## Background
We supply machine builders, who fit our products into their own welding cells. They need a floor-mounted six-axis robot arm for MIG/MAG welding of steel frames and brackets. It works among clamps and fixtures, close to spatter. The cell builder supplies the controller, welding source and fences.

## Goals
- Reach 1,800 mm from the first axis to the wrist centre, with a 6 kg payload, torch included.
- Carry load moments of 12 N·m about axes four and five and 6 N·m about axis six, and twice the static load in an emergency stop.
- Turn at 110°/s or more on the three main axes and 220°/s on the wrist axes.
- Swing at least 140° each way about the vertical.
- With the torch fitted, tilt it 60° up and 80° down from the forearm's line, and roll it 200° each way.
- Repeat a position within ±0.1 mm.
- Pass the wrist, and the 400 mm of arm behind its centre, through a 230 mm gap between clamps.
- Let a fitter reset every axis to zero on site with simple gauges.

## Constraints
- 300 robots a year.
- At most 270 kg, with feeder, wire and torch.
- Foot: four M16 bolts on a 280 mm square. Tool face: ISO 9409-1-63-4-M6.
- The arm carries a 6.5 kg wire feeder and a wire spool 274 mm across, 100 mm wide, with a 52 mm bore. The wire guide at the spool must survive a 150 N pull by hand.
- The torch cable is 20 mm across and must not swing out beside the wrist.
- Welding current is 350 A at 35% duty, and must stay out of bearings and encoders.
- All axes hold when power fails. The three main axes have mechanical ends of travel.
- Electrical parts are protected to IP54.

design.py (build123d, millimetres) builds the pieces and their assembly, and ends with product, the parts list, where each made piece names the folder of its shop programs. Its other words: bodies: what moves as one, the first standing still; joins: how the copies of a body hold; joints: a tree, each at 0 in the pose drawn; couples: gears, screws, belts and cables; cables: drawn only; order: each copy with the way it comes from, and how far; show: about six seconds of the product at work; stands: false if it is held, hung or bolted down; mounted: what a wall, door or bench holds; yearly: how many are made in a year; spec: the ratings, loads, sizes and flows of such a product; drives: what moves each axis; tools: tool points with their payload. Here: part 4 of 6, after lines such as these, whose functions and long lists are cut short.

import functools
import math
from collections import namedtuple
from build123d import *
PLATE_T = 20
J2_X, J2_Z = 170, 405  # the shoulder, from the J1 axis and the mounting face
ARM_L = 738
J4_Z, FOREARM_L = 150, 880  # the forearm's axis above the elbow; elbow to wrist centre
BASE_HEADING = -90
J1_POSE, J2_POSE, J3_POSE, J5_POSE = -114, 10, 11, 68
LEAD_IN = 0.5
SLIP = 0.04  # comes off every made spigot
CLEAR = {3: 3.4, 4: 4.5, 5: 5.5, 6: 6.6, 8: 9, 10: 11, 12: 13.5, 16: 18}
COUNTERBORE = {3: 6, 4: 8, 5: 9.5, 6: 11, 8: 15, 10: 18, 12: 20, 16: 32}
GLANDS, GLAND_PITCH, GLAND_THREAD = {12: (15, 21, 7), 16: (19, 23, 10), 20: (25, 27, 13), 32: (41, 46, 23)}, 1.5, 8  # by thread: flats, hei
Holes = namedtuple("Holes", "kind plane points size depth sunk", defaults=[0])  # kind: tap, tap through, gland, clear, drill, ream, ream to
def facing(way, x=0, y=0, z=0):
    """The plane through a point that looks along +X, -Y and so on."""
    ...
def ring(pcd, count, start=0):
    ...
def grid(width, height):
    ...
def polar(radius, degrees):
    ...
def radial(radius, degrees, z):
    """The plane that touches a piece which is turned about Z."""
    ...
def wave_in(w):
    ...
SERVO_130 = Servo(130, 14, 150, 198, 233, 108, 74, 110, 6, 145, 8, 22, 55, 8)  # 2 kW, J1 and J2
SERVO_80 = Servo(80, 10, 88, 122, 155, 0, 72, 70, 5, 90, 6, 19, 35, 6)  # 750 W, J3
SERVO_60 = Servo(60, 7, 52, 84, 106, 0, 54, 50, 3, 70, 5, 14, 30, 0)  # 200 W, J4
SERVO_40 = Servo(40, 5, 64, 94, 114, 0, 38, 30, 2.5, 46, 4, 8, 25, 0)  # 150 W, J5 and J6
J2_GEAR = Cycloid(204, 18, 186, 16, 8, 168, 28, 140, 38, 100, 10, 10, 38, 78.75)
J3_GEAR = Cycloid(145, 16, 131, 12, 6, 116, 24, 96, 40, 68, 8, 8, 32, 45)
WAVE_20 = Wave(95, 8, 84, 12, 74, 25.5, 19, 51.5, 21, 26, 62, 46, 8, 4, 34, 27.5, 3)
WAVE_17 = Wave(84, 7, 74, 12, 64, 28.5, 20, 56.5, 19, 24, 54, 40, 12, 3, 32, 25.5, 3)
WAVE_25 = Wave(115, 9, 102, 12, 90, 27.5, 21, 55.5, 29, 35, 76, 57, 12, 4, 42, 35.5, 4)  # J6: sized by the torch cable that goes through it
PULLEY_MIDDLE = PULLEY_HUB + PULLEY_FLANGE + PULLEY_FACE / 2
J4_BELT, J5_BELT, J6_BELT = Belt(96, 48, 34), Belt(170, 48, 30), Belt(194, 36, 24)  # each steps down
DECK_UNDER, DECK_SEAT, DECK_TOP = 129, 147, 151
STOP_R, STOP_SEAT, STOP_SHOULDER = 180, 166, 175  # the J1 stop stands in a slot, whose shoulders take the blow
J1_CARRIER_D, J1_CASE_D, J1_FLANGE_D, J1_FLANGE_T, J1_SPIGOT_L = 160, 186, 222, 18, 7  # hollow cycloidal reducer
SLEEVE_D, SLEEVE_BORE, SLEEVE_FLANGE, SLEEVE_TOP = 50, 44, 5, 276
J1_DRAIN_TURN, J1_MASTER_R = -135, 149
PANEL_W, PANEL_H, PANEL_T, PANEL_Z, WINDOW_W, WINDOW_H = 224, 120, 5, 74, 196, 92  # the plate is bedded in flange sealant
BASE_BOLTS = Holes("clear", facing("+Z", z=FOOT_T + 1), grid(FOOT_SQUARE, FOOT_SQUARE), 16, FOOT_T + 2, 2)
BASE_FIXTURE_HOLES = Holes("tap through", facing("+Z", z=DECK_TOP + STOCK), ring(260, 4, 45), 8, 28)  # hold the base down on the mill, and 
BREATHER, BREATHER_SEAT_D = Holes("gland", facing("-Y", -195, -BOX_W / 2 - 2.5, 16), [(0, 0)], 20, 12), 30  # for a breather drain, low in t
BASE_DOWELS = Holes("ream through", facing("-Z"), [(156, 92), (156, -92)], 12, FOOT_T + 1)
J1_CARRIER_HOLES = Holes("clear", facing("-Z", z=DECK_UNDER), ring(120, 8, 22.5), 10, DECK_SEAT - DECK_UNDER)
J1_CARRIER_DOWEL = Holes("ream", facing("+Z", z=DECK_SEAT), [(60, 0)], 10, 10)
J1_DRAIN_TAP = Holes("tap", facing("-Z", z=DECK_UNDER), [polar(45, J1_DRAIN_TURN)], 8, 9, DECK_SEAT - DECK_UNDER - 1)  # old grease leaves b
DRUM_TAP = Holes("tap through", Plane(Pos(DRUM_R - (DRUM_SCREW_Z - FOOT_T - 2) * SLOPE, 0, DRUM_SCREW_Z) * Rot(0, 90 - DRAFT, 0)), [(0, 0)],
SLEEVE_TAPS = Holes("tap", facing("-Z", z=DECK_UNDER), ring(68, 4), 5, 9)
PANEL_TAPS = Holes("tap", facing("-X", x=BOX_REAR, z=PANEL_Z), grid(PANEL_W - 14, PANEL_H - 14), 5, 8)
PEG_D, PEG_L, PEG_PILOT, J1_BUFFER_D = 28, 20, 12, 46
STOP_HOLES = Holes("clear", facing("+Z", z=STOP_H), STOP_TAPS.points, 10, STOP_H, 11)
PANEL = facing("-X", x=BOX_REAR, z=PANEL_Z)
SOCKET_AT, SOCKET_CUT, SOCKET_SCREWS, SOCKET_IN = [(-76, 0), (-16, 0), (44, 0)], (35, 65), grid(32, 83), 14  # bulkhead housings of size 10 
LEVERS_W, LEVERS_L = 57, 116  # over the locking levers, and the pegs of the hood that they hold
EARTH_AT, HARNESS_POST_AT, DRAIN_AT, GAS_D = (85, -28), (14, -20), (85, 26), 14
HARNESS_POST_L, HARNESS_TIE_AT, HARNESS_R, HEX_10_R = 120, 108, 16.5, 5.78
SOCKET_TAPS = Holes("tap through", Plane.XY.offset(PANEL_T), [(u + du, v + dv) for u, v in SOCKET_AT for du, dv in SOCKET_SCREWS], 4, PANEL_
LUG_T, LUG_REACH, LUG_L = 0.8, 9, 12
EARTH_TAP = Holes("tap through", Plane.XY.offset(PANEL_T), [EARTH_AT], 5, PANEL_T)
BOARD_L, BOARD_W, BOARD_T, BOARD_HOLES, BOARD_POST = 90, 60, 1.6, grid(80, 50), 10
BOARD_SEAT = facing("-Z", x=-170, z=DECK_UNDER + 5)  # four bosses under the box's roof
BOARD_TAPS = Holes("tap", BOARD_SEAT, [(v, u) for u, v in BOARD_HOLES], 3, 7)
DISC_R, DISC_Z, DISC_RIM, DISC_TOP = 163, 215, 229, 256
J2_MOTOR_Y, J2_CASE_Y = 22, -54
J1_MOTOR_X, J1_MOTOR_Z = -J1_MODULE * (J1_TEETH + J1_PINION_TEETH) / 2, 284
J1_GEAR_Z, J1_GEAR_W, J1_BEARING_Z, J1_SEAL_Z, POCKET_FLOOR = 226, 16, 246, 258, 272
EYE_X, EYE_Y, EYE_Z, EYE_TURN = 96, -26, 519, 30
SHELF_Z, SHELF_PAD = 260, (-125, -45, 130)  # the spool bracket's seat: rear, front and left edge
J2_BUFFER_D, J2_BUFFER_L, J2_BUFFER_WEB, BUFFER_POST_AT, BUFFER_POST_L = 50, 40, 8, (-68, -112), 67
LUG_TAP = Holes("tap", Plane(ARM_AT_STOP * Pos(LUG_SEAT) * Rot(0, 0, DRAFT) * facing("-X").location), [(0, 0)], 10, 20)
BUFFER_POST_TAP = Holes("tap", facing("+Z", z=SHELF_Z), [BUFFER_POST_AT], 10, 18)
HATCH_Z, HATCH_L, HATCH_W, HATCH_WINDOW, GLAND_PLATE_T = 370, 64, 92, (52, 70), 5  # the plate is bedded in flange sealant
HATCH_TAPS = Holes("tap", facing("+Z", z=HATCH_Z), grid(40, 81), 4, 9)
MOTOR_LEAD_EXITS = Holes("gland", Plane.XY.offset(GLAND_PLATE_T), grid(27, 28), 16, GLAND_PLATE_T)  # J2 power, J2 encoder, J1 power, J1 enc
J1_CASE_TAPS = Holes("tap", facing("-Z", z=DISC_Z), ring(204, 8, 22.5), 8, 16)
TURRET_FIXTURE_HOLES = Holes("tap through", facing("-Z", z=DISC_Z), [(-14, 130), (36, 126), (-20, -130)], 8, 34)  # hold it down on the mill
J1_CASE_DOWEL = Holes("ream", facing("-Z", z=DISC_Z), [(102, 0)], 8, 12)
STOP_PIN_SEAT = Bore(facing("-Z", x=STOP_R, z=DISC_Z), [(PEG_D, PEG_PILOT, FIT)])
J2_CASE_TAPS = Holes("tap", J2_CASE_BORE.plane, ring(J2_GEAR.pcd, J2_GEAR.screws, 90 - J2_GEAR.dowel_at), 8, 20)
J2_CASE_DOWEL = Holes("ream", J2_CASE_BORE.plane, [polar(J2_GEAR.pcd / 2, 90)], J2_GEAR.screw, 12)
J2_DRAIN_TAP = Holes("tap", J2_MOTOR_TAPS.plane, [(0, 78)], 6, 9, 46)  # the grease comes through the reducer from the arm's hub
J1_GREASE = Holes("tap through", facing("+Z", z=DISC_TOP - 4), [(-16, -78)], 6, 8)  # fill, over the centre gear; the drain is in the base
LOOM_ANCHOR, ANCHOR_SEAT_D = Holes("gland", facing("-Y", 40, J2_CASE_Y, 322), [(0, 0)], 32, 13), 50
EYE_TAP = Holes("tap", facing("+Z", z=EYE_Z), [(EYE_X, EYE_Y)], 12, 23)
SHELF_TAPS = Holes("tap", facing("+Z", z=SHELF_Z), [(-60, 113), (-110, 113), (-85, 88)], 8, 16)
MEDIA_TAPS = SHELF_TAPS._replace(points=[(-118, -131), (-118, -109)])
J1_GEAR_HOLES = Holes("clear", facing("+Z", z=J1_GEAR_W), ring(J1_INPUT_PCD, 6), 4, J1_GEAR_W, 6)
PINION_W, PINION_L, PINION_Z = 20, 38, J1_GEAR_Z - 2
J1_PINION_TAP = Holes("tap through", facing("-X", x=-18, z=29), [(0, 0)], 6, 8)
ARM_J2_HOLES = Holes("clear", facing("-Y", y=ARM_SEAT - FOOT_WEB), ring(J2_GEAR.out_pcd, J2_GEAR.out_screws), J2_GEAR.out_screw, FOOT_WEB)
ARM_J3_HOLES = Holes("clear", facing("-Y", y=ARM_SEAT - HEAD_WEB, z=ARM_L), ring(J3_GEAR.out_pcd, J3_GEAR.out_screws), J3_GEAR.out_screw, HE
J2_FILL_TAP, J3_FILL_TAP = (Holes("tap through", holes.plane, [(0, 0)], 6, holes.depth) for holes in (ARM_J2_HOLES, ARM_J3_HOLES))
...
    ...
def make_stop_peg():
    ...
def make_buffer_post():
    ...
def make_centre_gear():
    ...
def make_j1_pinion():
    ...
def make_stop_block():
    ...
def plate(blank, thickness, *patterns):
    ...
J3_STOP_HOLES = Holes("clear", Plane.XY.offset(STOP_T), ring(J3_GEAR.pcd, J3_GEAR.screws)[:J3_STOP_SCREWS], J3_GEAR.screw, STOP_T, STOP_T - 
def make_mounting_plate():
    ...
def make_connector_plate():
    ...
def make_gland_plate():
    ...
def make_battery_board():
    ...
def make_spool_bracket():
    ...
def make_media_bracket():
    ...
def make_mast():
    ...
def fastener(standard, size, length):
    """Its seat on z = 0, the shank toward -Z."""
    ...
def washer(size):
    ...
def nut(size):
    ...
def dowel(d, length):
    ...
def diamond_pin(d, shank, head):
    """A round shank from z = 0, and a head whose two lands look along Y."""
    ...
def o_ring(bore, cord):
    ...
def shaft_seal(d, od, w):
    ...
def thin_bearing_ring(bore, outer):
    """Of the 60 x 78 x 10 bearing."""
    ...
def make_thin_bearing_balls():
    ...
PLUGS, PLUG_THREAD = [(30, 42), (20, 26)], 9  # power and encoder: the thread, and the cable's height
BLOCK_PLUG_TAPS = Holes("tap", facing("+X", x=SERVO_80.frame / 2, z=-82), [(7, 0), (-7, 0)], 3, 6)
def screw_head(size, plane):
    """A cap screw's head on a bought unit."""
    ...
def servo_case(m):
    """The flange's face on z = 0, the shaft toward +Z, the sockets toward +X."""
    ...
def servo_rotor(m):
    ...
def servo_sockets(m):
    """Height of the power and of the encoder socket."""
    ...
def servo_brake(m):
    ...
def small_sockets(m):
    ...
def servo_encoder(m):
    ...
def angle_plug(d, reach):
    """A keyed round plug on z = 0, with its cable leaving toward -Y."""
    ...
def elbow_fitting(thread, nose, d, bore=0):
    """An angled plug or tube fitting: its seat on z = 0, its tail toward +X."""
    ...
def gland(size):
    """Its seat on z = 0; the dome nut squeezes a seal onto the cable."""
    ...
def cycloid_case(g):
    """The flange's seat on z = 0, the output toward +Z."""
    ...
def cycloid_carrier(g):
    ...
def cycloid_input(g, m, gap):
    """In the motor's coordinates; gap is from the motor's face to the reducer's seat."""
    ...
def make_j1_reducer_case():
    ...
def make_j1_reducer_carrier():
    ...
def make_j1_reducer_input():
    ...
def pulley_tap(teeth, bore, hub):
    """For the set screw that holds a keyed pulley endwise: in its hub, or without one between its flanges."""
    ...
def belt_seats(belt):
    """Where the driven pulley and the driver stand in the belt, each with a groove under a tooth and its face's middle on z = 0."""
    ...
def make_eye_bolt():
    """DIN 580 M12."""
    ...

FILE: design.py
def make_grease_nipple():
    """DIN 71412 A, M6."""
    with BuildPart() as nipple:
        turned([(0, -5), (3, -5, -0.5), (3, 0), (3, 3), (2, 5), (3.25, 7.5), (2.3, 10), (0, 10)])
        hexagon(7, 0, 3)
    return nipple.part


STANDOFFS = {"Board post": (3, 5.5, BOARD_POST, 6), "J6 motor spacer": (4, 7, J6_MOTOR_LIFT, 8), "J4 motor post": (5, 8, SEAM_X - J4_PLATE_X, 8), "Junction post": (5, 8, J4_PLATE_X - J4_PLATE_T - JUNCTION_FRONT, 8), "Dress post": (6, 10, DRESS_POST_L, 8), "Harness post": (6, 10, HARNESS_POST_L, 8)}  # thread, flats, length, thread's length


def standoff(size, flats, length, threaded):
    with BuildPart() as post:
        hexagon(flats, 0, length)
        rod(size, -threaded, 0)
        rod(size, length - threaded, length, mode=Mode.SUBTRACT)
    return post.part


def make_feeder_insulator():
    r, top = INSULATOR_D / 2, INSULATOR_H + INSULATOR_THREAD
    return turned_piece([(3, 0), (r, 0, -1), (r, INSULATOR_H, -1), (3, INSULATOR_H), (3, top, -0.5), (0, top), (0, INSULATOR_THREAD), (3, INSULATOR_THREAD)])


def make_j1_buffer():
    return turned_piece([(PEG_D / 2 + 0.05, 0), (J1_BUFFER_D / 2, 0, 2), (J1_BUFFER_D / 2, PEG_L, 2), (PEG_D / 2 + 0.05, PEG_L)])


def make_j2_buffer():
    r, sunk = J2_BUFFER_D / 2, COUNTERBORE[10] / 2
    return turned_piece([(CLEAR[10] / 2, 0), (r, 0), (r, J2_BUFFER_L, 14), (sunk, J2_BUFFER_L), (sunk, J2_BUFFER_WEB), (CLEAR[10] / 2, J2_BUFFER_WEB)])


def make_j3_buffer():
    with BuildPart() as pad:
        Box(PAD_W, PAD_T, STOP_T, align=(Align.MIN, Align.CENTER, Align.MIN))
    return pad.part


def make_sleeve_bush():
    r = SLEEVE_BORE / 2
    return turned_piece([(r - 3, -12), (r + 0.02, -12, -0.5), (r + 0.02, 0), (r + 2.5, 0), (r + 2.5, 6, 2), (r - 3, 6, 3)])


def harness_socket(columns, rows):
    w, h = SOCKET_CUT
    with BuildPart() as socket:
        prism([(u, v, 3) for u, v in grid(43, 93)], Plane.XY, 4)
        prism([(u, v, 4) for u, v in grid(w + 8, h + 8)], Plane.XY, 29)
        prism([(u, v, 2) for u, v in grid(w - 1, h - 1)], Plane.XY, -SOCKET_IN)
        for end in (1, -1):  # a locking lever at each end, on two pivots
            side, bar, pivot = w / 2 + 4, end * LEVERS_L / 2, end * 20
            prism([(side, pivot), (side + 2, pivot), (side + 2, bar, 3), (-side - 2, bar, 3), (-side - 2, pivot), (-side, pivot), (-side, bar - 6 * end), (side, bar - 6 * end)], Plane.XY.offset(15), 11)
            rod(11, -LEVERS_W / 2, LEVERS_W / 2, facing("+X", y=pivot, z=20))
        prism([(u, v, 2) for u, v in grid(w, h)], Plane.XY.offset(29), -10, Mode.SUBTRACT)
        with Locations((0, 0, 19)), GridLocations(28.8 / columns, 38.5 / rows, columns, rows):
            Hole(1, 6)
        drilled(Holes("clear", Plane.XY.offset(4), SOCKET_SCREWS, 4, 4))
    return socket.part


def make_earth_lug():
    with BuildPart() as lug:
        prism(rectangle(-5, 5, -5, LUG_REACH + 3, 4), Plane.XY, LUG_T)
        rod(5, 0, LUG_L, Plane(Pos(0, LUG_REACH)))
        Hole(2.65)
    return lug.part


def strap_tie(post, bundle):
    """Drawn tight round a post on Z and a bundle on its -X side, both by radius."""
    gap = post + bundle
    touch = math.degrees(math.acos((bundle - post) / gap))

    def loop(more):
        with BuildSketch() as shape:
            Circle(post + more)
            with Locations((-gap, 0)):
                Circle(bundle + more)
            corners = [(0, post, -touch), (0, post, touch), (-gap, bundle, touch), (-gap, bundle, -touch)]
            Polygon(*[Vector(x, 0) + Vector(polar(r + more, angle)) for x, r, angle in corners], align=None)
        return shape.sketch

    with BuildPart() as tie:
        extrude(loop(1.6), amount=3.8, both=True)
        prism(rectangle(-gap - bundle - 7.6, -gap - bundle, -5.9, 5.9, 2), Plane.XY.offset(-6), 12)
        extrude(loop(0), amount=6, both=True, mode=Mode.SUBTRACT)
    return tie.part


def make_sealing_ring():
    return turned_piece(rectangle(3.1, 5, 0, 1))


def bulkhead(d, bore, inside):
    """A collar on z = 0 and a threaded neck through the plate."""
    return turned_piece([(bore / 2, -inside), (d / 2, -inside, -0.5), (d / 2, 0), (d / 2 + 5, 0), (d / 2 + 5, 5, -1), (d / 2, 5), (d / 2, 18, -1), (bore / 2, 18)])


def make_drain_stopper():
    return turned_piece([(0, -16), (4, -16, -0.5), (4, 0), (5.5, 0), (5.5, 12, -1), (0, 12)])


def make_breather_drain():
    """Its seat on z = 0; its outlet slots are not drawn."""
    with BuildPart() as drain:
        turned([(0, -GLAND_THREAD), (BREATHER.size / 2, -GLAND_THREAD, -0.7), (BREATHER.size / 2, 0), (11.5, 0), (11.5, 11, -1), (0, 11)])
        hexagon(24, 0, 5)
        rod(14, -GLAND_THREAD, 7, mode=Mode.SUBTRACT)
    return drain.part


def panel_nut(d):
    with BuildPart() as nut:
        hexagon(d + 6, 0, 5)
        Hole(d / 2)
    return nut.part


def make_loom_saddle():
    r, w, foot = LOOM_D / 2, LOOM_D, CLAMP_SPAN / 2 + 8
    with BuildPart() as saddle:
        prism([(-foot, 0), (-w, 0, 3), (-w, w, r), (w, w, r), (w, 0, 3), (foot, 0), (foot, 2), (w + 2, 2, 1), (w + 2, w + 2, r + 2), (-w - 2, w + 2, r + 2), (-w - 2, 2, 1), (-foot, 2)], Plane.XZ.offset(-9), 18)
        drilled(Holes("clear", Plane.XY.offset(2), [(s * CLAMP_SPAN / 2, 0) for s in (1, -1)], 5, 2))
    return saddle.part


def grommet(hole, bore, wall):
    """The wall's outside on z = 0."""
    r, lip = hole / 2, min(1.5 + hole / 50, 0.06 * hole)
    return turned_piece([(bore / 2, -wall - 2.5), (r + lip, -wall - 2.5, -1), (r + lip, -wall), (r, -wall), (r, 0), (r + lip, 0), (r + lip, 2.5, -1), (bore / 2, 2.5)])


def junction_outline(inset=0):
    return rectangle(inset - JUNCTION_W / 2, JUNCTION_W / 2 - inset, JUNCTION_LOW + inset, JUNCTION_TOP - inset, 5 - inset)


def make_junction_box():
    """Its terminals and the lid's screws are not drawn"""
    with BuildPart() as box:
        prism(junction_outline(), JUNCTION_FLOOR, JUNCTION_WALL - JUNCTION_DEEP)
        prism(junction_outline(JUNCTION_WALL), JUNCTION_FLOOR.offset(-JUNCTION_WALL), -JUNCTION_DEEP, Mode.SUBTRACT)
        drilled(JUNCTION_HOLES, ARM_POWER_ENTRY, ARM_ENCODER_ENTRY, WRIST_LEAD_EXITS, J3_LEAD_EXITS)
    return box.part


def make_junction_lid():
    with BuildPart() as lid:
        inside = JUNCTION_FLOOR.offset(JUNCTION_WALL - JUNCTION_DEEP)
        prism(junction_outline(), inside, -JUNCTION_WALL)
        prism(junction_outline(JUNCTION_WALL), inside, 2)
        drilled(J4_LEAD_EXITS._replace(depth=JUNCTION_WALL + 2))
    return lid.part


# ---------------------------------------------------------------- welding equipment
# The cable's power pin is pushed into the torch. A flat keeps it from turning, and two screws from outside, under insulating caps, clamp it
STEM_FROM, STEM_TO, STEM_FLAT, CABLE_END_TOP, TORCH_BODY_R, CLAMP_CAP_D, CLAMP_CAP_L = 15, 47, 6, -30, 24, 8, 5
CLAMP_CAP_SEATS = Holes("drill", facing("+X", x=TORCH_BODY_R), [(0, 28), (0, 40)], CLAMP_CAP_D, CLAMP_CAP_L)
TORCH_CLAMP_TAPS = Holes("tap through", CLAMP_CAP_SEATS.plane.offset(-CLAMP_CAP_L), CLAMP_CAP_SEATS.points, 6, TORCH_BODY_R - CLAMP_CAP_L - STEM_FLAT + 1)


def stem_section(play=0):
    with BuildSketch(Plane.XY.offset(STEM_FROM)) as section:
        Circle(STEM_D / 2 + play)
        with Locations((STEM_FLAT + play, 0)):
            Rectangle(STEM_D, STEM_D, align=(Align.MIN, Align.CENTER), mode=Mode.SUBTRACT)
    return section.sketch


def make_torch_mount():
    """Collision sensor and neck holder, on the flange's face."""
    with BuildPart() as mount:
        pilot = (RECESS_D - SLIP) / 2
        turned([(0, STEM_FROM), (J6_BORE / 2, STEM_FROM), (J6_BORE / 2, 1 - RECESS_DEPTH), (pilot, 1 - RECESS_DEPTH, -0.5), (pilot, 0), (FLANGE_R, 0), (FLANGE_R, 14, -1), (25.5, 14), (25.5, 22), (TORCH_BODY_R, 22), (TORCH_BODY_R, 66), (26, 68), (26, 118, -3), (21, 118), (21, 150), (23, 152), (23, 180), (15, 205), (15, 215), (0, 215)])
        prism(rectangle(-42, -10, 22, 122, 8), facing("-Y", y=14), 28)  # the switch's box
        drilled(FLANGE_TAPS._replace(kind="clear", plane=Plane.XY.offset(14), depth=14), Holes("drill", facing("-Z"), FLANGE_DOWEL.points, 6.1, 8))
        for turn in (50, -50):  # the neck holder's screws
            screw_head(4, radial(21, turn, 135))
        screw_head(3, radial(TORCH_BODY_R, -60, 57))
        extrude(stem_section(SLIP / 2), amount=STEM_TO + 2 - STEM_FROM, mode=Mode.SUBTRACT)
        drilled(CLAMP_CAP_SEATS, TORCH_CLAMP_TAPS)
    return mount.part


def neck_end():
    """The plane at the end of the swan neck's bend, which turns toward -Y."""
    return Plane(Pos(0, -NECK_BEND, NECK_STRAIGHT) * Rot(NECK_ANGLE, 0, 0) * Pos(0, NECK_BEND, 0))


def make_torch_neck():
    with BuildPart() as neck:
        turned([(0, 215), (15, 215, -1), (15, 236, -2), (NECK_D / 2, 240), (NECK_D / 2, NECK_STRAIGHT), (0, NECK_STRAIGHT)])
        with BuildSketch(Plane.XY.offset(NECK_STRAIGHT)):
            Circle(NECK_D / 2)
        revolve(axis=Axis((0, -NECK_BEND, NECK_STRAIGHT), (1, 0, 0)), revolution_arc=NECK_ANGLE)
    return neck.part


def make_gas_nozzle():
    return turned_piece([(0, 0), (10.5, 0, -1), (10.5, 0.6 * NOZZLE_L), (8, NOZZLE_L), (6.5, NOZZLE_L), (8.5, 0.55 * NOZZLE_L), (3, 0.55 * NOZZLE_L), (2, NOZZLE_L), (0, NOZZLE_L)])


def make_torch_cable_end():
    """In its insulating boot; bare metal begins inside the torch's insulated body."""
    with BuildPart() as end:
        turned([(0, CABLE_END_TOP), (TORCH_CABLE_D / 2, CABLE_END_TOP, -1), (TORCH_CABLE_D / 2, STEM_FROM), (0, STEM_FROM)])
        extrude(stem_section(), amount=STEM_TO - STEM_FROM)
        chamfer(end.faces().sort_by(Axis.Z)[-1].edges(), LEAD_IN)
        Hole(2)
    return end.part


def make_clamp_cap():
    return turned_piece([(0, -CLAMP_CAP_L), (CLAMP_CAP_D / 2 + 0.02, -CLAMP_CAP_L, -0.5), (CLAMP_CAP_D / 2 + 0.02, 0), (5, 0), (5, 1, -0.4), (0, 1)])


FEEDER_TAPS = Holes("tap", facing("-Z", z=FEEDER_Z), [(x, -y) for x, y in FEEDER_FEET], 6, 10)
FEEDER_WINDOW = rectangle(-188, -62, 304, 362, 12)
KNOB_TAP, KNOB_STUD = Holes("tap through", facing("+Y", FEEDER_KNOB_AT[0], FEEDER_BACK + 8, FEEDER_KNOB_AT[1]), [(0, 0)], 6, 8), FEEDER_FRONT - FEEDER_BACK - 1


def make_feeder_body():
    with BuildPart() as body:
        prism(rectangle(FEEDER_FROM + 4, FEEDER_TO - 6, -44, 72, 6), Plane.XY.offset(FEEDER_Z), FEEDER_LOW - FEEDER_Z)
        prism(rectangle(FEEDER_FROM, FEEDER_TO, FEEDER_LOW, FEEDER_TOP - 3, 6), facing("-Y", y=FEEDER_BACK), 24)
        prism(rectangle(-205, -70, FEEDER_LOW, 372, 14), facing("-Y", y=FEEDER_BACK), 84)  # worm gear
        prism(rectangle(FEEDER_FROM, -150, 366, FEEDER_TOP - 7, 4), facing("-Y", y=FEEDER_BACK - 20), 46)  # gas valve
        screw_head(6, facing("-X", FEEDER_FROM, -6, 398))
        for x0, x1 in ((FEEDER_FROM + 3, -190), (-58, FEEDER_TO - 3)):  # wire guides
            prism(rectangle(x0, x1, WIRE_Z - 18, WIRE_Z + 18, 3), facing("-Y", y=WIRE_Y + 18), WIRE_Y + 18 - FEEDER_BACK)
        wire = facing("+X", y=WIRE_Y, z=WIRE_Z)
        turned([(0, -40), (15, -40), (15, FEEDER_TO + 6), (21, FEEDER_TO + 6), (21, FEEDER_TO + 32, -2), (18, FEEDER_TO + 32), (18, FEEDER_TO + 50), (0, FEEDER_TO + 50)], wire)  # Euro connector
        turned([(0, FEEDER_FROM - 26), (10, FEEDER_FROM - 26, -1), (10, FEEDER_FROM - 4), (7, FEEDER_FROM - 4), (7, -200), (0, -200)], wire)
        turned([(0, -205), (40, -205), (40, -225), (37, -228), (37, -318, 6), (0, -318)], facing("+X", y=-8, z=318))  # motor
        drilled(FEEDER_TAPS, Holes("drill", facing("+Y", sum(ROLL_X) / 2, FEEDER_BACK, WIRE_Z), [(0, 0)], 24, 10))
    return body.part

def make_feeder_cover():
    with BuildPart() as cover:
        front = facing("-Y", y=FEEDER_FRONT)
        prism(rectangle(FEEDER_FROM, FEEDER_TO, FEEDER_LOW, FEEDER_TOP, 6), front, FEEDER_FRONT - FEEDER_BACK)
        fillet(cover.faces().sort_by(Axis.Y)[-1].edges(), 4)
        prism(rectangle(FEEDER_FROM + 2, FEEDER_TO - 2, FEEDER_LOW + 2, FEEDER_TOP - 2, 4), front.offset(2.5), 60, Mode.SUBTRACT)
        prism(FEEDER_WINDOW, front, 3, Mode.SUBTRACT)
        drilled(Holes("clear", facing("+Y", FEEDER_KNOB_AT[0], FEEDER_FRONT, FEEDER_KNOB_AT[1]), [(0, 0)], 6, 3))
        rod(31, FEEDER_TO - 5, FEEDER_TO, facing("+X", y=WIRE_Y, z=WIRE_Z), Mode.SUBTRACT)
        rod(15, FEEDER_FROM, FEEDER_FROM + 5, facing("+X", y=WIRE_Y, z=WIRE_Z), Mode.SUBTRACT)
    return cover.part


def make_feeder_window():
    return plate(outline(FEEDER_WINDOW), 2.5)


def make_feed_rolls():
    """Four rolls on their carrier, which lies on the feeder's back plate."""
    with BuildPart() as rolls:
        back = facing("+Y", y=FEEDER_BACK)
        prism(rectangle(-186, -62, WIRE_Z - 54, WIRE_Z + 44, 8), facing("-Y", y=FEEDER_BACK), -8)
        rod(24, 0, -9, facing("+Y", sum(ROLL_X) / 2, FEEDER_BACK, WIRE_Z))
        drilled(KNOB_TAP)
        for x in ROLL_X:
            for z in (WIRE_Z - 20.3, WIRE_Z + 20.3):
                turned([(0, 0), (18, 0), (18, 17), (20, 17), (20, 31), (12, 31), (12, 42, -2), (0, 42)], Plane(Pos(x, 0, z) * back.location))
    return rolls.part


def make_feeder_knob():
    with BuildPart() as knob:
        turned([(0, -KNOB_STUD), (3, -KNOB_STUD, -0.5), (3, 0), (8, 0), (8, 6), (15, 8), (15, 22, 3), (0, 22)])
        with Locations((0, 0, 16)), PolarLocations(17, 8):
            Cylinder(3.5, 18, mode=Mode.SUBTRACT)
    return knob.part


SPINDLE_TAPS = Holes("tap through", facing("-Z"), SPINDLE_HOLES, 8, 10)
SPOOL_TO = SPOOL_GAP + 4 + SPOOL_W
DRIVE_PIN = [(44.5, 0)]  # EN ISO 544 spool


def make_spool_spindle():
    return turned_piece([(0, 0), (38, 0, -1), (38, 10, -1), (15, 10), (15, SPOOL_TO - 10), (19, SPOOL_TO - 10), (19, SPOOL_TO), (0, SPOOL_TO)], SPINDLE_TAPS)


def make_spool_hub():
    with BuildPart() as hub:
        r = SPOOL_BORE / 2 - 0.3
        turned([(15.1, 10), (22, 10), (22, SPOOL_GAP), (52, SPOOL_GAP), (52, SPOOL_GAP + 4), (r, SPOOL_GAP + 4), (r, SPOOL_TO - 1), (24, SPOOL_TO - 1), (24, SPOOL_TO + 14), (20, SPOOL_TO + 14), (20, SPOOL_TO - 10), (15.1, SPOOL_TO - 10)])
        rod(9.6, SPOOL_GAP, SPOOL_GAP + 14, Plane(Pos(*DRIVE_PIN[0])))
    return hub.part


def make_spool():
    with BuildPart() as spool:
        r, core = SPOOL_D / 2, SPOOL_CORE / 2
        turned([(SPOOL_BORE / 2, 0), (r, 0, 1.5), (r, 5, 1.5), (core, 5), (core, SPOOL_W - 5), (r, SPOOL_W - 5, 1.5), (r, SPOOL_W, 1.5), (SPOOL_BORE / 2, SPOOL_W)])
        turned(rectangle(SPOOL_BORE / 2 + 4, core - 4, 16, SPOOL_W), mode=Mode.SUBTRACT)
        turned(rectangle(core + 2, r - 5, SPOOL_W - 2.5, SPOOL_W), mode=Mode.SUBTRACT)
        with Locations((0, 0, SPOOL_W - 1.5)), PolarLocations((core + r) / 2, 24):  # ribs
            Box(r - core - 4, 2, 3)
        with Locations((0, 0, SPOOL_W / 2)), PolarLocations((core + SPOOL_BORE / 2) / 2, 6, 30):
            Box(core - SPOOL_BORE / 2 - 4, 3, SPOOL_W - 6)
        drilled(Holes("drill", facing("-Z"), DRIVE_PIN, 10, 16))
    return spool.part


def make_wire_coil():
    return turned_piece(rectangle(SPOOL_CORE / 2, 112, 5, SPOOL_W - 5))


def make_spool_nut():
    with BuildPart() as nut:
        turned([(24, 0), (36, 0), (36, 5), (30, 7), (30, 19, 3), (0, 19), (0, 16), (24, 16)])
        with Locations((0, 0, 10)), PolarLocations(38, 2):
            Box(20, 7, 16)
    return nut.part


def make_conduit_end():
    """The quick coupling on the mast under the conduit's sleeve."""
    with BuildPart() as end:
        turned([(2, -34), (5, -34), (7, -22), (FITTING_D / 2, -22), (FITTING_D / 2, 0), (11, 0), (11, 18), (13, 20), (13, 44), (9, 46), (9, 75), (2, 75)])
        hexagon(26, 0, 10)
        Hole(2.5)
    return end.part


def make_conduit_sleeve():
    return turned_piece([(9, 0), (19, 0, 2), (19, 86, -3), (16, 88), (16, 96), (2.5, 96), (2.5, 20), (9, 20)])


# ================================================================ where everything stands
def at(frame, way, x=0, y=0, z=0, turn=0):
    return frame * facing(way, x, y, z).location * Rot(0, 0, turn)


def up(z):
    return Pos(0, 0, z)


def seats(frame, holes, lift=0):
    """At the mouths of holes, or on the floors of their counterbores."""
    sunk = holes.sunk if holes.kind == "clear" else 0
    return [frame * holes.plane.location * Pos(u, v, lift - sunk) for u, v in holes.points]


def over(place, points, z):
    return [place * Pos(u, v, z) for u, v in points]


def first_angle(holes):
    return math.degrees(math.atan2(*holes.points[0][::-1]))


FLIP = Rot(180, 0, 0)
FLOOR = Rot(0, 0, BASE_HEADING)
BASE = FLOOR * up(PLATE_T)
TURRET = BASE * Rot(0, 0, J1_POSE)
ARM = TURRET * Pos(J2_X, 0, J2_Z) * Rot(0, J2_POSE, 0)
ELBOW = ARM * up(ARM_L) * Rot(0, J3_POSE, 0)
FORE = ELBOW * Pos(FOREARM_L, 0, J4_Z)
WRIST = FORE * Rot(0, J5_POSE, 0)

CONNECTORS = BASE * PANEL.location
BOARD = BASE * BOARD_SEAT.location * up(BOARD_POST) * Rot(0, 0, 90)
EARTH_LUG = CONNECTORS * Pos(*EARTH_AT) * FLIP
STOP_BLOCK = BASE * Pos(-STOP_R, 0, STOP_SEAT)
HARNESS_POST = CONNECTORS * Pos(*HARNESS_POST_AT) * FLIP
DRAIN_FITTING = seats(BASE, J1_DRAIN_TAP)[0] * Rot(0, 0, J1_DRAIN_TURN)
SOCKETS = over(CONNECTORS, SOCKET_AT, PANEL_T)
STOP_PEG = TURRET * STOP_PIN_SEAT.plane.location
GLAND_PLATE = TURRET * HATCH_TAPS.plane.location
MOTOR_GLANDS = seats(GLAND_PLATE, MOTOR_LEAD_EXITS)
PORTS = {name: at(TURRET * MEDIA, "+Y", u, 0, MEDIA_Z) for name, (u, _) in MEDIA_PORTS.items()}
CENTRE_GEAR = TURRET * up(J1_GEAR_Z)
J1_MOTOR = at(TURRET, "-Z", J1_MOTOR_X, 0, J1_MOTOR_Z, 180)
J1_PINION = at(TURRET, "+Z", J1_MOTOR_X, 0, PINION_Z, 180)
J2_MOTOR = at(TURRET, "-Y", J2_X, J2_MOTOR_Y, J2_Z, -90)
J2_CASE = at(TURRET, "-Y", J2_X, J2_CASE_Y, J2_Z, first_angle(J2_CASE_TAPS))
J2_CARRIER = at(ARM, "-Y", y=J2_CASE_Y)
J3_MOTOR = at(ELBOW, "-Y", y=J3_MOTOR_Y, turn=180)
J3_CASE = at(ELBOW, "-Y", y=J3_CASE_Y, turn=first_angle(J3_CASE_TAPS))
J3_CARRIER = at(ARM, "-Y", y=J3_CASE_Y, z=ARM_L)
J3_STOP = J3_CASE * up(J3_GEAR.flange)
J2_BUFFERS = [*seats(TURRET, LUG_TAP), *seats(TURRET, BUFFER_POST_TAP, BUFFER_POST_L)]
J3_BUFFERS = [J3_STOP * Rot(0, 0, J3_GEAR.dowel_at + side * J3_STOP_REACH) * Pos(PAD_FROM, -side * (J3_STOP_PIN.size + PAD_T) / 2) for side in (1, -1)]
SPOUT = ELBOW * SPOUT_TAPS.plane.location
CONDUIT_ENDS = [*seats(TURRET, LOOM_ANCHOR), SPOUT * up(SPOUT_L)]

J4_WAVE = at(ELBOW, "+X", J4_SEAT_X, 0, J4_Z)
J4_BELT_X = J4_SEAT_X + wave_in(WAVE_20) - DRIVEN_MIDDLE
J4_LOOP = at(ELBOW, "+X", J4_BELT_X, 0, J4_Z, -90)
J4_DRIVEN, J4_DRIVER = (J4_LOOP * seat for seat in belt_seats(J4_BELT))
J4_PULLEY = J4_DRIVEN * up(DRIVEN_MIDDLE) * FLIP
J4_MOTOR = at(ELBOW, "+X", J4_PLATE_X - J4_PLATE_T, 0, J4_Z - J4_MOTOR_DROP)
J4_CASE = J4_MOTOR * Rot(0, 0, -90)
ADAPTER = at(ELBOW, "+X", J4_OUT_X, 0, J4_Z)
REAR_HUB = ADAPTER * up(ADAPTER_T)
BEARING_RING = ELBOW * MOUTH_BORE.plane.location
BARREL = at(ELBOW, "+X", BARREL_FROM, 0, J4_Z)

J5_WAVE = at(FORE, "+Y", y=J5_SEAT_Y)
J5_LOOP = at(FORE, "-Y", y=J5_BELT_Y, turn=180)
J5_DRIVEN, J5_DRIVER = (J5_LOOP * seat for seat in belt_seats(J5_BELT))
J5_PULLEY = J5_DRIVEN * up(-DRIVEN_MIDDLE)
J5_MOTOR = at(FORE, "-Y", J5_MOTOR_X, SIDE_FLOOR)
J6_LOOP = J5_LOOP * up(J6_MOTOR_LIFT)
J6_DRIVEN, J6_DRIVER = (J6_LOOP * seat for seat in belt_seats(J6_BELT))
J6_MOTOR = at(FORE, "-Y", J6_MOTOR_X, SIDE_FLOOR - J6_MOTOR_LIFT)
CROSS = J6_DRIVEN * up(J5_BELT_Y - J6_MOTOR_LIFT - BEVEL_Y)  # where the mitre gears' axes meet
PINION_TURN = 180 / BEVEL_TEETH - (belt_seats(J6_BELT)[0].orientation.Z + J5_POSE) % (360 / BEVEL_TEETH)  # tooth in gap
J6_PINION = at(WRIST, "+X", y=BEVEL_Y, turn=PINION_TURN)
J6_WAVE = at(WRIST, "+X", J6_SEAT_X)
J6_INPUT = J6_WAVE * Rot(0, 0, 180 + (180 - PINION_TURN * J6_PINION_TEETH) / J6_TEETH)
J6_SPUR = J6_INPUT * up(wave_in(WAVE_25)) * FLIP
J6_HOUSING = WRIST * LID.location
END_RING = J6_WAVE * up(WAVE_25.flange)
FLANGE = at(WRIST, "+X", J6_OUT_X)
TORCH = at(WRIST, "+X", FLANGE_X)
NOZZLE = TORCH * neck_end().location

BRACKET = ELBOW * up(FEEDER_PAD_Z)
SPINDLE = at(TURRET * HOLDER, "+Y", z=SPOOL_Z - SHELF_Z)
MAST = SPINDLE * up(-SHELF_T - MAST_T) * Rot(0, 0, 180)
MAST_TOP = HOLDER * Pos(FITTING_AHEAD, FITTING_OUT, MAST_Z - SHELF_Z)
FITTING = TURRET * MAST_TOP
MOTORS = {"J1": (SERVO_130, J1_MOTOR), "J2": (SERVO_130, J2_MOTOR), "J3": (SERVO_80, J3_MOTOR), "J4": (SERVO_60, J4_CASE), "J5": (SERVO_40, J5_MOTOR), "J6": (SERVO_40, J6_MOTOR)}


def plug_seat(motor, socket, turn):
    return at(motor, "+X", SERVO_130.frame / 2 + 3, 0, servo_sockets(SERVO_130)[socket], turn)


J1_PLUGS, J2_PLUGS = [plug_seat(J1_MOTOR, k, turn) for k, turn in enumerate((210, 235))], [plug_seat(J2_MOTOR, k, -90) for k in (0, 1)]
MOTOR_PLUGS = {joint: [seat * Rot(0, 0, 180) for seat in seats(place, small_sockets(m))] for joint, (m, place) in MOTORS.items() if not m.key}
LEAD_GLANDS = [place for exits in (WRIST_LEAD_EXITS, J3_LEAD_EXITS, J4_LEAD_EXITS) for place in seats(ELBOW, exits)]
ARM_GLANDS = [seats(ELBOW, entry)[0] for entry in (ARM_POWER_ENTRY, ARM_ENCODER_ENTRY)]


def motor_screws(joint):
    m, place = MOTORS[joint]
    return over(place * FLIP, ring(m.pcd, 4, 45), m.flange)


def case_screws(place, g):
    return over(place, ring(g.pcd, g.screws), g.flange)


def dowels(frame, holes):
    return seats(frame, holes, -holes.depth)


def diamonds(frame, holes):
    """Round a pilot at the holes' origin, with their lands across the radius."""
    return [place * Rot(0, 0, first_angle(holes)) for place in dowels(frame, holes)]


GREASE_FILLS = [seats(frame, holes)[0] for frame, holes in ((TURRET, J1_GREASE), (ARM, J2_FILL_TAP), (ARM, J3_FILL_TAP))]
J2_DRAIN, J3_DRAIN = seats(TURRET, J2_DRAIN_TAP)[0], seats(ELBOW, J3_DRAIN_TAP)[0]


def set_screw(place, tap, radius, length):
    """With its tip at a radius."""
    return [place * tap.plane.location * up(radius + length - abs(tap.plane.origin.X))]


ON_FLAT = SHAFT_D / 2 - FLAT_DEPTH
J4_HUB, WRIST_HUB = 28, 20
J4_TAP, WRIST_TAP, CROSS_TAP = pulley_tap(J4_BELT.driver, SERVO_60.shaft, J4_HUB), pulley_tap(J5_BELT.driver, SHAFT_D, WRIST_HUB), pulley_tap(J6_BELT.driven, SHAFT_D, 0)
HUB_END = up(-PULLEY_MIDDLE)
CAP, BUTTON, DIAMOND = "ISO4762 ", "ISO7380 ", "diamond locating pin, hardened and ground, shank p6, diameter x shank x head "

# screws, washers, dowels and O-rings: the link that carries them, what they are, and their places
# Cap screws are of class 12.9, on washers of 300 HV. Every screw and set screw but the drain plugs, the torch's clamp screws and the earth screw is set with medium threadlocker.
LOTS = {
    "Base bolt": ("base", CAP + "M16x40", seats(BASE, BASE_BOLTS, 3)),
    "Base washer": ("base", "ISO7089 M16", seats(BASE, BASE_BOLTS)),
    "Base dowel": ("base", "ISO2338 12x30", over(BASE, BASE_DOWELS.points[:1], -15)),
    "Base diamond pin": ("base", DIAMOND + "12x15x15", [BASE * Pos(*BASE_DOWELS.points[1], -15) * Rot(0, 0, 90)]),
    "J1 carrier screw": ("base", CAP + "M10x35", seats(BASE, J1_CARRIER_HOLES)),
    "J1 carrier dowel": ("base", DIAMOND + "10x10x10", diamonds(BASE, J1_CARRIER_DOWEL)),
    "J1 carrier O-ring": ("base", "ORING 100x2.5", [BASE * up(DECK_SEAT + 1)]),
    "Sleeve O-ring": ("base", "ORING 50x2", [BASE * up(DECK_UNDER + 1.3)]),
    "Sleeve screw": ("base", CAP + "M5x12", seats(BASE, SLEEVE_TAPS, SLEEVE_FLANGE)),
    "Stop block screw": ("base", CAP + "M10x50", seats(STOP_BLOCK, STOP_HOLES)),
    "Connector plate screw": ("base", CAP + "M5x12", seats(BASE, PANEL_TAPS, PANEL_T)),
    "Socket screw": ("base", CAP + "M4x8", seats(CONNECTORS, SOCKET_TAPS, 4)),
    "Drum screw": ("base", CAP + "M6x10", seats(BASE, DRUM_TAP)),
    "Deck plug": ("base", "ISO4026 M8x8", seats(BASE, BASE_FIXTURE_HOLES)),
    "Earth washer": ("base", "ISO7089 M5", seats(CONNECTORS, EARTH_TAP)),
    "Earth screw": ("base", CAP + "M5x12", seats(CONNECTORS, EARTH_TAP, 1)),
    "Earth nut": ("base", "ISO4032 M5", [EARTH_LUG * up(LUG_T)]),
    "Board screw": ("base", CAP + "M3x6", over(BOARD, BOARD_HOLES, BOARD_T)),
    "J1 case screw": ("turret", CAP + "M8x30", seats(TURRET, J1_CASE_TAPS, J1_FLANGE_T)),
    "J1 case dowel": ("turret", DIAMOND + "8x12x18", diamonds(TURRET, J1_CASE_DOWEL)),
    "J1 case O-ring": ("turret", "ORING 182x2.5", [TURRET * up(DISC_Z + 3.3)]),
    "Stop peg screw": ("turret", CAP + "M12x50", [STOP_PEG * up(PEG_L)]),
    "J1 motor screw": ("turret", CAP + "M8x30", motor_screws("J1")),
    "J1 motor O-ring": ("turret", "ORING 107x2", [J1_MOTOR * up(2.5)]),
    "Centre gear screw": ("J1 input", CAP + "M4x20", seats(CENTRE_GEAR, J1_GEAR_HOLES)),
    "J1 pinion set screw": ("J1 rotor", "ISO4026 M6x6", set_screw(J1_PINION, J1_PINION_TAP, SERVO_130.shaft / 2, 6)),
    "J2 motor screw": ("turret", CAP + "M8x30", motor_screws("J2")),
    "J2 motor O-ring": ("turret", "ORING 107x2", [J2_MOTOR * up(2.5)]),
    "J2 input screw": ("J2 rotor", CAP + "M8x25", [J2_MOTOR * up(SERVO_130.shaft_l + 10)]),
    "J2 case screw": ("turret", CAP + "M8x35", case_screws(J2_CASE, J2_GEAR)),
    "J2 case dowel": ("turret", DIAMOND + "8x12x18", diamonds(TURRET, J2_CASE_DOWEL)),
    "J2 case O-ring": ("turret", "ORING 164x2.5", [J2_CASE * up(-10.3)]),
    "J2 drain plug": ("turret", CAP + "M6x8", [J2_DRAIN * up(1)]),
    "Gland plate screw": ("turret", CAP + "M4x12", seats(TURRET, HATCH_TAPS, GLAND_PLATE_T)),
    "Disc plug": ("turret", "ISO4026 M8x16", [place * FLIP for place in seats(TURRET, TURRET_FIXTURE_HOLES, -26)]),
    "Spool bracket screw": ("turret", CAP + "M8x20", seats(TURRET, SHELF_TAPS, SHELF_T)),
    "Media bracket screw": ("turret", CAP + "M8x16", seats(TURRET, MEDIA_TAPS, MEDIA_T)),
    "Front buffer screw": ("turret", CAP + "M10x25", seats(TURRET, LUG_TAP, J2_BUFFER_WEB)),
    "Rear buffer screw": ("turret", CAP + "M10x90", seats(TURRET, BUFFER_POST_TAP, BUFFER_POST_L + J2_BUFFER_WEB)),
    "Spindle screw": ("turret", CAP + "M8x25", seats(SPINDLE, SPINDLE_TAPS, SHELF_T + MAST_T)),
    "J2 carrier washer": ("arm", "ISO7089 M10", seats(ARM, ARM_J2_HOLES)),
    "J2 carrier screw": ("arm", CAP + "M10x35", seats(ARM, ARM_J2_HOLES, 2)),
    "J2 carrier dowel": ("arm", DIAMOND + "8x10x10", diamonds(ARM, ARM_J2_DOWEL)),
    "J2 carrier O-ring": ("arm", "ORING 47x2.5", [J2_CARRIER * up(J2_GEAR.out - 1)]),
    "J3 carrier washer": ("arm", "ISO7089 M8", seats(ARM, ARM_J3_HOLES)),
    "J3 carrier screw": ("arm", CAP + "M8x30", seats(ARM, ARM_J3_HOLES, 1.6)),
    "J3 carrier dowel": ("arm", DIAMOND + "6x8x8", diamonds(ARM, ARM_J3_DOWEL)),
    "J3 carrier O-ring": ("arm", "ORING 41x2.5", [J3_CARRIER * up(J3_GEAR.out - 1)]),
    "J3 stop pin": ("arm", "ISO2338 16x50", dowels(ARM, J3_STOP_PIN)),
    "Foot cap screw": ("arm", BUTTON + "M4x8", seats(ARM, FOOT_CAP_TAPS, CAP_T)),
    "Head cap screw": ("arm", BUTTON + "M4x8", seats(ARM, HEAD_CAP_TAPS, CAP_T)),
    "Saddle screw": ("arm", CAP + "M5x10", seats(ARM, CLAMP_TAPS, 2)),
    "J3 motor screw": ("elbow", CAP + "M6x20", motor_screws("J3")),
    "J3 motor O-ring": ("elbow", "ORING 67x2", [J3_MOTOR * up(2.5)]),
    "J3 plug screw": ("elbow", CAP + "M3x8", seats(J3_MOTOR, BLOCK_PLUG_TAPS, 4)),
    "J3 input screw": ("J3 rotor", CAP + "M6x20", [J3_MOTOR * up(SERVO_80.shaft_l + 10)]),
    "J3 case screw": ("elbow", CAP + "M6x30", case_screws(J3_CASE, J3_GEAR)[J3_STOP_SCREWS:]),
    "J3 case dowel": ("elbow", DIAMOND + "6x10x25", diamonds(ELBOW, J3_CASE_DOWEL)),
    "J3 stop screw": ("elbow", CAP + "M6x35", seats(J3_STOP, J3_STOP_HOLES)),
    "J3 case O-ring": ("elbow", "ORING 112x2.5", [J3_CASE * up(-10.3)]),
    "J3 drain plug": ("elbow", CAP + "M6x8", [J3_DRAIN * up(1)]),
    "Boss screw": ("elbow", BUTTON + "M5x6", seats(ELBOW, BOSS_TAP)),
    "J4 reducer screw": ("elbow", CAP + "M3x16", seats(ELBOW, J4_TAPS, WAVE_20.flange)),
    "J4 motor screw": ("elbow", CAP + "M5x12", motor_screws("J4")),
    "J4 plate screw": ("elbow", CAP + "M5x12", seats(ELBOW, J4_POST_TAPS, SEAM_X - J4_PLATE_X + J4_PLATE_T)),
    "Junction screw": ("elbow", CAP + "M5x10", [place * FLIP for place in seats(ELBOW, JUNCTION_HOLES, -JUNCTION_WALL)]),
    "Spout screw": ("elbow", CAP + "M4x14", seats(SPOUT, SPOUT_HOLES)),
    "Dress post screw": ("elbow", CAP + "M6x8", seats(ELBOW, DRESS_TAPS, DRESS_POST_L + 1.6)),
    "Dress post washer": ("elbow", "ISO7089 M6", seats(ELBOW, DRESS_TAPS, DRESS_POST_L)),
    "Bearing ring screw": ("elbow", CAP + "M4x25", seats(BEARING_RING, RING_HOLES)),
    "Cover dowel": ("elbow", "ISO2338 6x16", dowels(ELBOW, COVER_DOWELS)[:1]),
    "Cover diamond pin": ("elbow", DIAMOND + "6x9x7", dowels(ELBOW, COVER_DOWELS)[1:]),
    "Vent plate screw": ("elbow", BUTTON + "M5x10", over(ELBOW * TAIL.location, TIE_TAPS.points, VENT_T)),
    "Feeder bracket screw": ("elbow", CAP + "M6x16", seats(ELBOW, FEEDER_PAD_TAPS, BRACKET_T)),
    "Feeder screw": ("elbow", BUTTON + "M6x12", seats(ELBOW, FEEDER_TAPS, BRACKET_T + INSULATOR_H)),
    "J4 pulley screw": ("J4 input", CAP + "M3x12", seats(J4_PULLEY, J4_PULLEY_HOLES)),
    "J4 set screw": ("J4 rotor", "ISO4026 M4x6", set_screw(J4_DRIVER * HUB_END, J4_TAP, SERVO_60.shaft / 2 - FLAT_DEPTH, 6)),
    "J4 adapter screw": ("forearm", CAP + "M4x14", seats(ADAPTER, ADAPTER_HOLES)),
    "Rear hub screw": ("forearm", CAP + "M4x16", seats(REAR_HUB, REAR_HUB_HOLES)),
    "Barrel screw": ("forearm", CAP + "M6x25", seats(BARREL, BARREL_HOLES)),

    "Side arm screw": ("forearm", CAP + "M6x50", seats(FORE, SIDE_SCREWS)),
    "Side arm dowel": ("forearm", DIAMOND + "6x8x8", diamonds(BARREL, BARREL_DOWEL)),
    "J5 reducer screw": ("forearm", CAP + "M3x16", seats(FORE, J5_TAPS, WAVE_17.flange)),
    "J5 motor screw": ("forearm", CAP + "M4x10", motor_screws("J5")),
    "J6 motor screw": ("forearm", CAP + "M4x10", motor_screws("J6")),
    "J5 plate screw": ("forearm", CAP + "M4x12", over(J5_MOTOR, WRIST_PLATE_SLOTS, WRIST_PLATE_T)),
    "J6 plate screw": ("forearm", CAP + "M4x12", over(J6_MOTOR, WRIST_PLATE_SLOTS, WRIST_PLATE_T)),
    "Side cover screw": ("forearm", CAP + "M3x16", seats(FORE * SIDE_COVER_TAPS.plane.location, SIDE_COVER_HOLES)),
    "J5 pulley screw": ("J5 input", CAP + "M3x8", seats(J5_PULLEY, J5_PULLEY_HOLES)),
    "J5 set screw": ("J5 rotor", "ISO4026 M4x6", set_screw(J5_DRIVER * HUB_END, WRIST_TAP, ON_FLAT, 6)),
    "J6 set screw": ("J6 rotor", "ISO4026 M4x6", set_screw(J6_DRIVER * HUB_END, WRIST_TAP, ON_FLAT, 6)),
    "Cross pulley set screw": ("cross shaft", "ISO4026 M4x8", set_screw(J6_DRIVEN * HUB_END, CROSS_TAP, SLIDING_D / 2, 8)),
    "Cross mitre set screw": ("cross shaft", "ISO4026 M3x3", set_screw(CROSS, MITRE_TAP, SLIDING_D / 2, 3)),
    "Pinion mitre set screw": ("J6 pinion", "ISO4026 M3x3", set_screw(J6_PINION, MITRE_TAP, SLIDING_D / 2, 3)),
    "Retainer screw": ("wrist", CAP + "M3x8", seats(WRIST, RETAINER_TAPS, RETAINER_T)),
    "Knuckle screw": ("wrist", CAP + "M3x12", seats(WRIST, KNUCKLE_HOLES)),
    "Knuckle cap screw": ("wrist", BUTTON + "M3x6", seats(WRIST, KNUCKLE_CAP_TAPS, CAP_T)),
    "J6 housing dowel": ("wrist", "ISO2338 4x12", dowels(WRIST, LID_DOWELS)[:1]),
    "J6 housing diamond pin": ("wrist", DIAMOND + "4x6x6", diamonds(WRIST, LID_DOWELS)[1:]),
    "J6 housing screw": ("wrist", CAP + "M4x35", seats(J6_HOUSING, HOUSING_HOLES)),
    "J6 reducer screw": ("wrist", CAP + "M4x25", seats(END_RING, END_RING_HOLES)),
    "J6 gear screw": ("J6 input", CAP + "M3x12", seats(J6_SPUR, J6_GEAR_HOLES)),
    "Flange screw": ("flange", CAP + "M4x16", seats(FLANGE, FLANGE_HOLES)),
    "Flange dowel": ("flange", "ISO2338 6x14", dowels(FLANGE, FLANGE_DOWEL)),
    "Torch screw": ("flange", CAP + "M6x25", seats(FLANGE, FLANGE_TAPS, 14)),
    "Torch clamp screw": ("flange", "ISO4026 M6x10", seats(TORCH, TORCH_CLAMP_TAPS, STEM_FLAT + 10 + CLAMP_CAP_L - TORCH_BODY_R)),
}


def sizes_of(bought):
    return [float(n) if "." in n else int(n) for n in bought.split()[-1].lstrip("M").split("x")]


@functools.cache
def standard_part(bought):
    standard = bought.split()[0]
    return {"ISO2338": dowel, "diamond": diamond_pin, "ORING": o_ring, "ISO7089": washer, "ISO4032": nut}.get(standard, functools.partial(fastener, standard))(*sizes_of(bought))


def lot(name):
    _, bought, places = LOTS[name]
    return [place * standard_part(bought) for place in places]


if __name__ == "__main__":
    assembly = Compound(children=[
        FLOOR * make_mounting_plate(),  # Mounting plate-1
        BASE * make_base(),  # Base-1
        BASE * make_j1_reducer_carrier(),  # J1 reducer carrier-1
        BASE * up(DECK_UNDER) * make_cable_sleeve(),  # Cable sleeve-1
        *[place * make_sleeve_bush() for place in (BASE * up(SLEEVE_TOP), BASE * up(DECK_UNDER - SLEEVE_FLANGE) * FLIP)],  # Sleeve bush
        HARNESS_POST * standoff(*STANDOFFS["Harness post"]),  # Harness post-1
        HARNESS_POST * up(HARNESS_TIE_AT) * Rot(0, 0, 90) * strap_tie(HEX_10_R, HARNESS_R),  # Harness tie-1
        EARTH_LUG * make_earth_lug(),  # Earth lug-1
        STOP_BLOCK * make_stop_block(),  # Stop block-1
        CONNECTORS * make_connector_plate(),  # Connector plate-1
        SOCKETS[0] * harness_socket(6, 7),  # Harness socket-1
        SOCKETS[1] * harness_socket(3, 6),  # Arm socket-1
        SOCKETS[2] * harness_socket(3, 6),  # Power socket-1
        DRAIN_FITTING * elbow_fitting(J1_DRAIN_TAP.size, 7, 12, 6),  # J1 drain fitting-1
        CONNECTORS * Pos(*DRAIN_AT, PANEL_T) * bulkhead(GAS_D, 8, SOCKET_IN),  # J1 drain outlet-1
        CONNECTORS * Pos(*DRAIN_AT) * FLIP * panel_nut(GAS_D),  # J1 drain nut-1
        CONNECTORS * Pos(*DRAIN_AT, PANEL_T + 18) * make_drain_stopper(),  # J1 drain stopper-1
        seats(BASE, BREATHER)[0] * make_breather_drain(),  # Breather drain-1
        *[place * standoff(*STANDOFFS["Board post"]) for place in seats(BASE, BOARD_TAPS)],  # Board post
        BOARD * make_battery_board(),  # Battery board-1
        TURRET * make_turret(),  # Turret-1
        TURRET * make_j1_reducer_case(),  # J1 reducer case-1
        TURRET * make_j1_reducer_input(),  # J1 reducer input-1
        CENTRE_GEAR * make_centre_gear(),  # Centre gear-1
        TURRET * up(J1_BEARING_Z) * thin_bearing_ring(71.7, 78),  # J1 gear bearing outer ring-1
        TURRET * up(J1_BEARING_Z) * make_thin_bearing_balls(),  # J1 gear bearing balls-1
        TURRET * up(J1_BEARING_Z) * thin_bearing_ring(60, 66.3),  # J1 gear bearing inner ring-1
        TURRET * up(J1_SEAL_Z + 8) * FLIP * shaft_seal(SLEEVE_D, 72, 8),  # J1 shaft seal-1
        STOP_PEG * make_stop_peg(),  # Stop peg-1
        STOP_PEG * make_j1_buffer(),  # J1 buffer-1
        J1_MOTOR * servo_case(SERVO_130),  # J1 motor stator-1
        J1_MOTOR * servo_brake(SERVO_130),  # J1 motor brake-1
        J1_MOTOR * servo_encoder(SERVO_130),  # J1 motor encoder-1
        J1_MOTOR * servo_rotor(SERVO_130),  # J1 motor rotor-1
        J1_PINION * make_j1_pinion(),  # J1 pinion-1
        *[plugs[0] * angle_plug(*PLUGS[0]) for plugs in (J1_PLUGS, J2_PLUGS)],  # Power plug
        *[plugs[1] * angle_plug(*PLUGS[1]) for plugs in (J1_PLUGS, J2_PLUGS)],  # Encoder plug
        J2_MOTOR * servo_case(SERVO_130),  # J2 motor stator-1
        J2_MOTOR * servo_brake(SERVO_130),  # J2 motor brake-1
        J2_MOTOR * servo_encoder(SERVO_130),  # J2 motor encoder-1
        J2_MOTOR * servo_rotor(SERVO_130),  # J2 motor rotor-1
        J2_MOTOR * cycloid_input(J2_GEAR, SERVO_130, J2_MOTOR_Y - J2_CASE_Y),  # J2 reducer input-1
        J2_CASE * cycloid_case(J2_GEAR),  # J2 reducer case-1
        GREASE_FILLS[0] * make_grease_nipple(),  # J1 grease nipple-1
        GREASE_FILLS[1] * make_grease_nipple(),  # J2 grease nipple-1
        J2_DRAIN * make_sealing_ring(),  # J2 plug ring-1
        GLAND_PLATE * make_gland_plate(),  # Gland plate-1
        *[place * gland(MOTOR_LEAD_EXITS.size) for place in MOTOR_GLANDS],  # Motor lead gland
        *[place * gland(LOOM_ANCHOR.size) for place in CONDUIT_ENDS],  # Conduit gland
        seats(TURRET, EYE_TAP)[0] * Rot(0, 0, EYE_TURN) * make_eye_bolt(),  # Eye bolt-1
        seats(TURRET, BUFFER_POST_TAP)[0] * make_buffer_post(),  # Buffer post-1
        *[place * make_j2_buffer() for place in J2_BUFFERS],  # J2 buffer
        TURRET * MEDIA * make_media_bracket(),  # Media bracket-1
        PORTS["Welding socket"] * bulkhead(MEDIA_PORTS["Welding socket"][1], 13, SOCKET_IN),  # Welding socket-1
        PORTS["Welding socket"] * up(-MEDIA_T) * FLIP * panel_nut(MEDIA_PORTS["Welding socket"][1]),  # Welding socket nut-1
        PORTS["Gas inlet"] * bulkhead(GAS_D, 8, SOCKET_IN),  # Gas inlet-1
        PORTS["Gas inlet"] * up(-MEDIA_T) * FLIP * panel_nut(GAS_D),  # Gas inlet nut-1
        PORTS["Feeder socket"] * bulkhead(MEDIA_PORTS["Feeder socket"][1], 8, SOCKET_IN),  # Feeder socket-1
        PORTS["Feeder socket"] * up(-MEDIA_T) * FLIP * panel_nut(MEDIA_PORTS["Feeder socket"][1]),  # Feeder socket nut-1
        TURRET * HOLDER * make_spool_bracket(),  # Spool bracket-1
        SPINDLE * make_spool_spindle(),  # Spool spindle-1
        SPINDLE * make_spool_hub(),  # Spool hub-1
        SPINDLE * up(SPOOL_GAP + 4) * make_spool(),  # Spool-1
        SPINDLE * up(SPOOL_GAP + 4) * make_wire_coil(),  # Wire coil-1
        SPINDLE * up(SPOOL_TO) * make_spool_nut(),  # Spool nut-1
        MAST * make_mast(),  # Mast-1
        FITTING * make_conduit_end(),  # Conduit coupling-1
        FITTING * up(-MAST_T) * FLIP * panel_nut(FITTING_D),  # Conduit nut-1
        FITTING * up(55) * make_conduit_sleeve(),  # Conduit sleeve-1
        ARM * make_lower_arm(),  # Lower arm-1
        J2_CARRIER * cycloid_carrier(J2_GEAR),  # J2 reducer carrier-1
        J3_CARRIER * cycloid_carrier(J3_GEAR),  # J3 reducer carrier-1
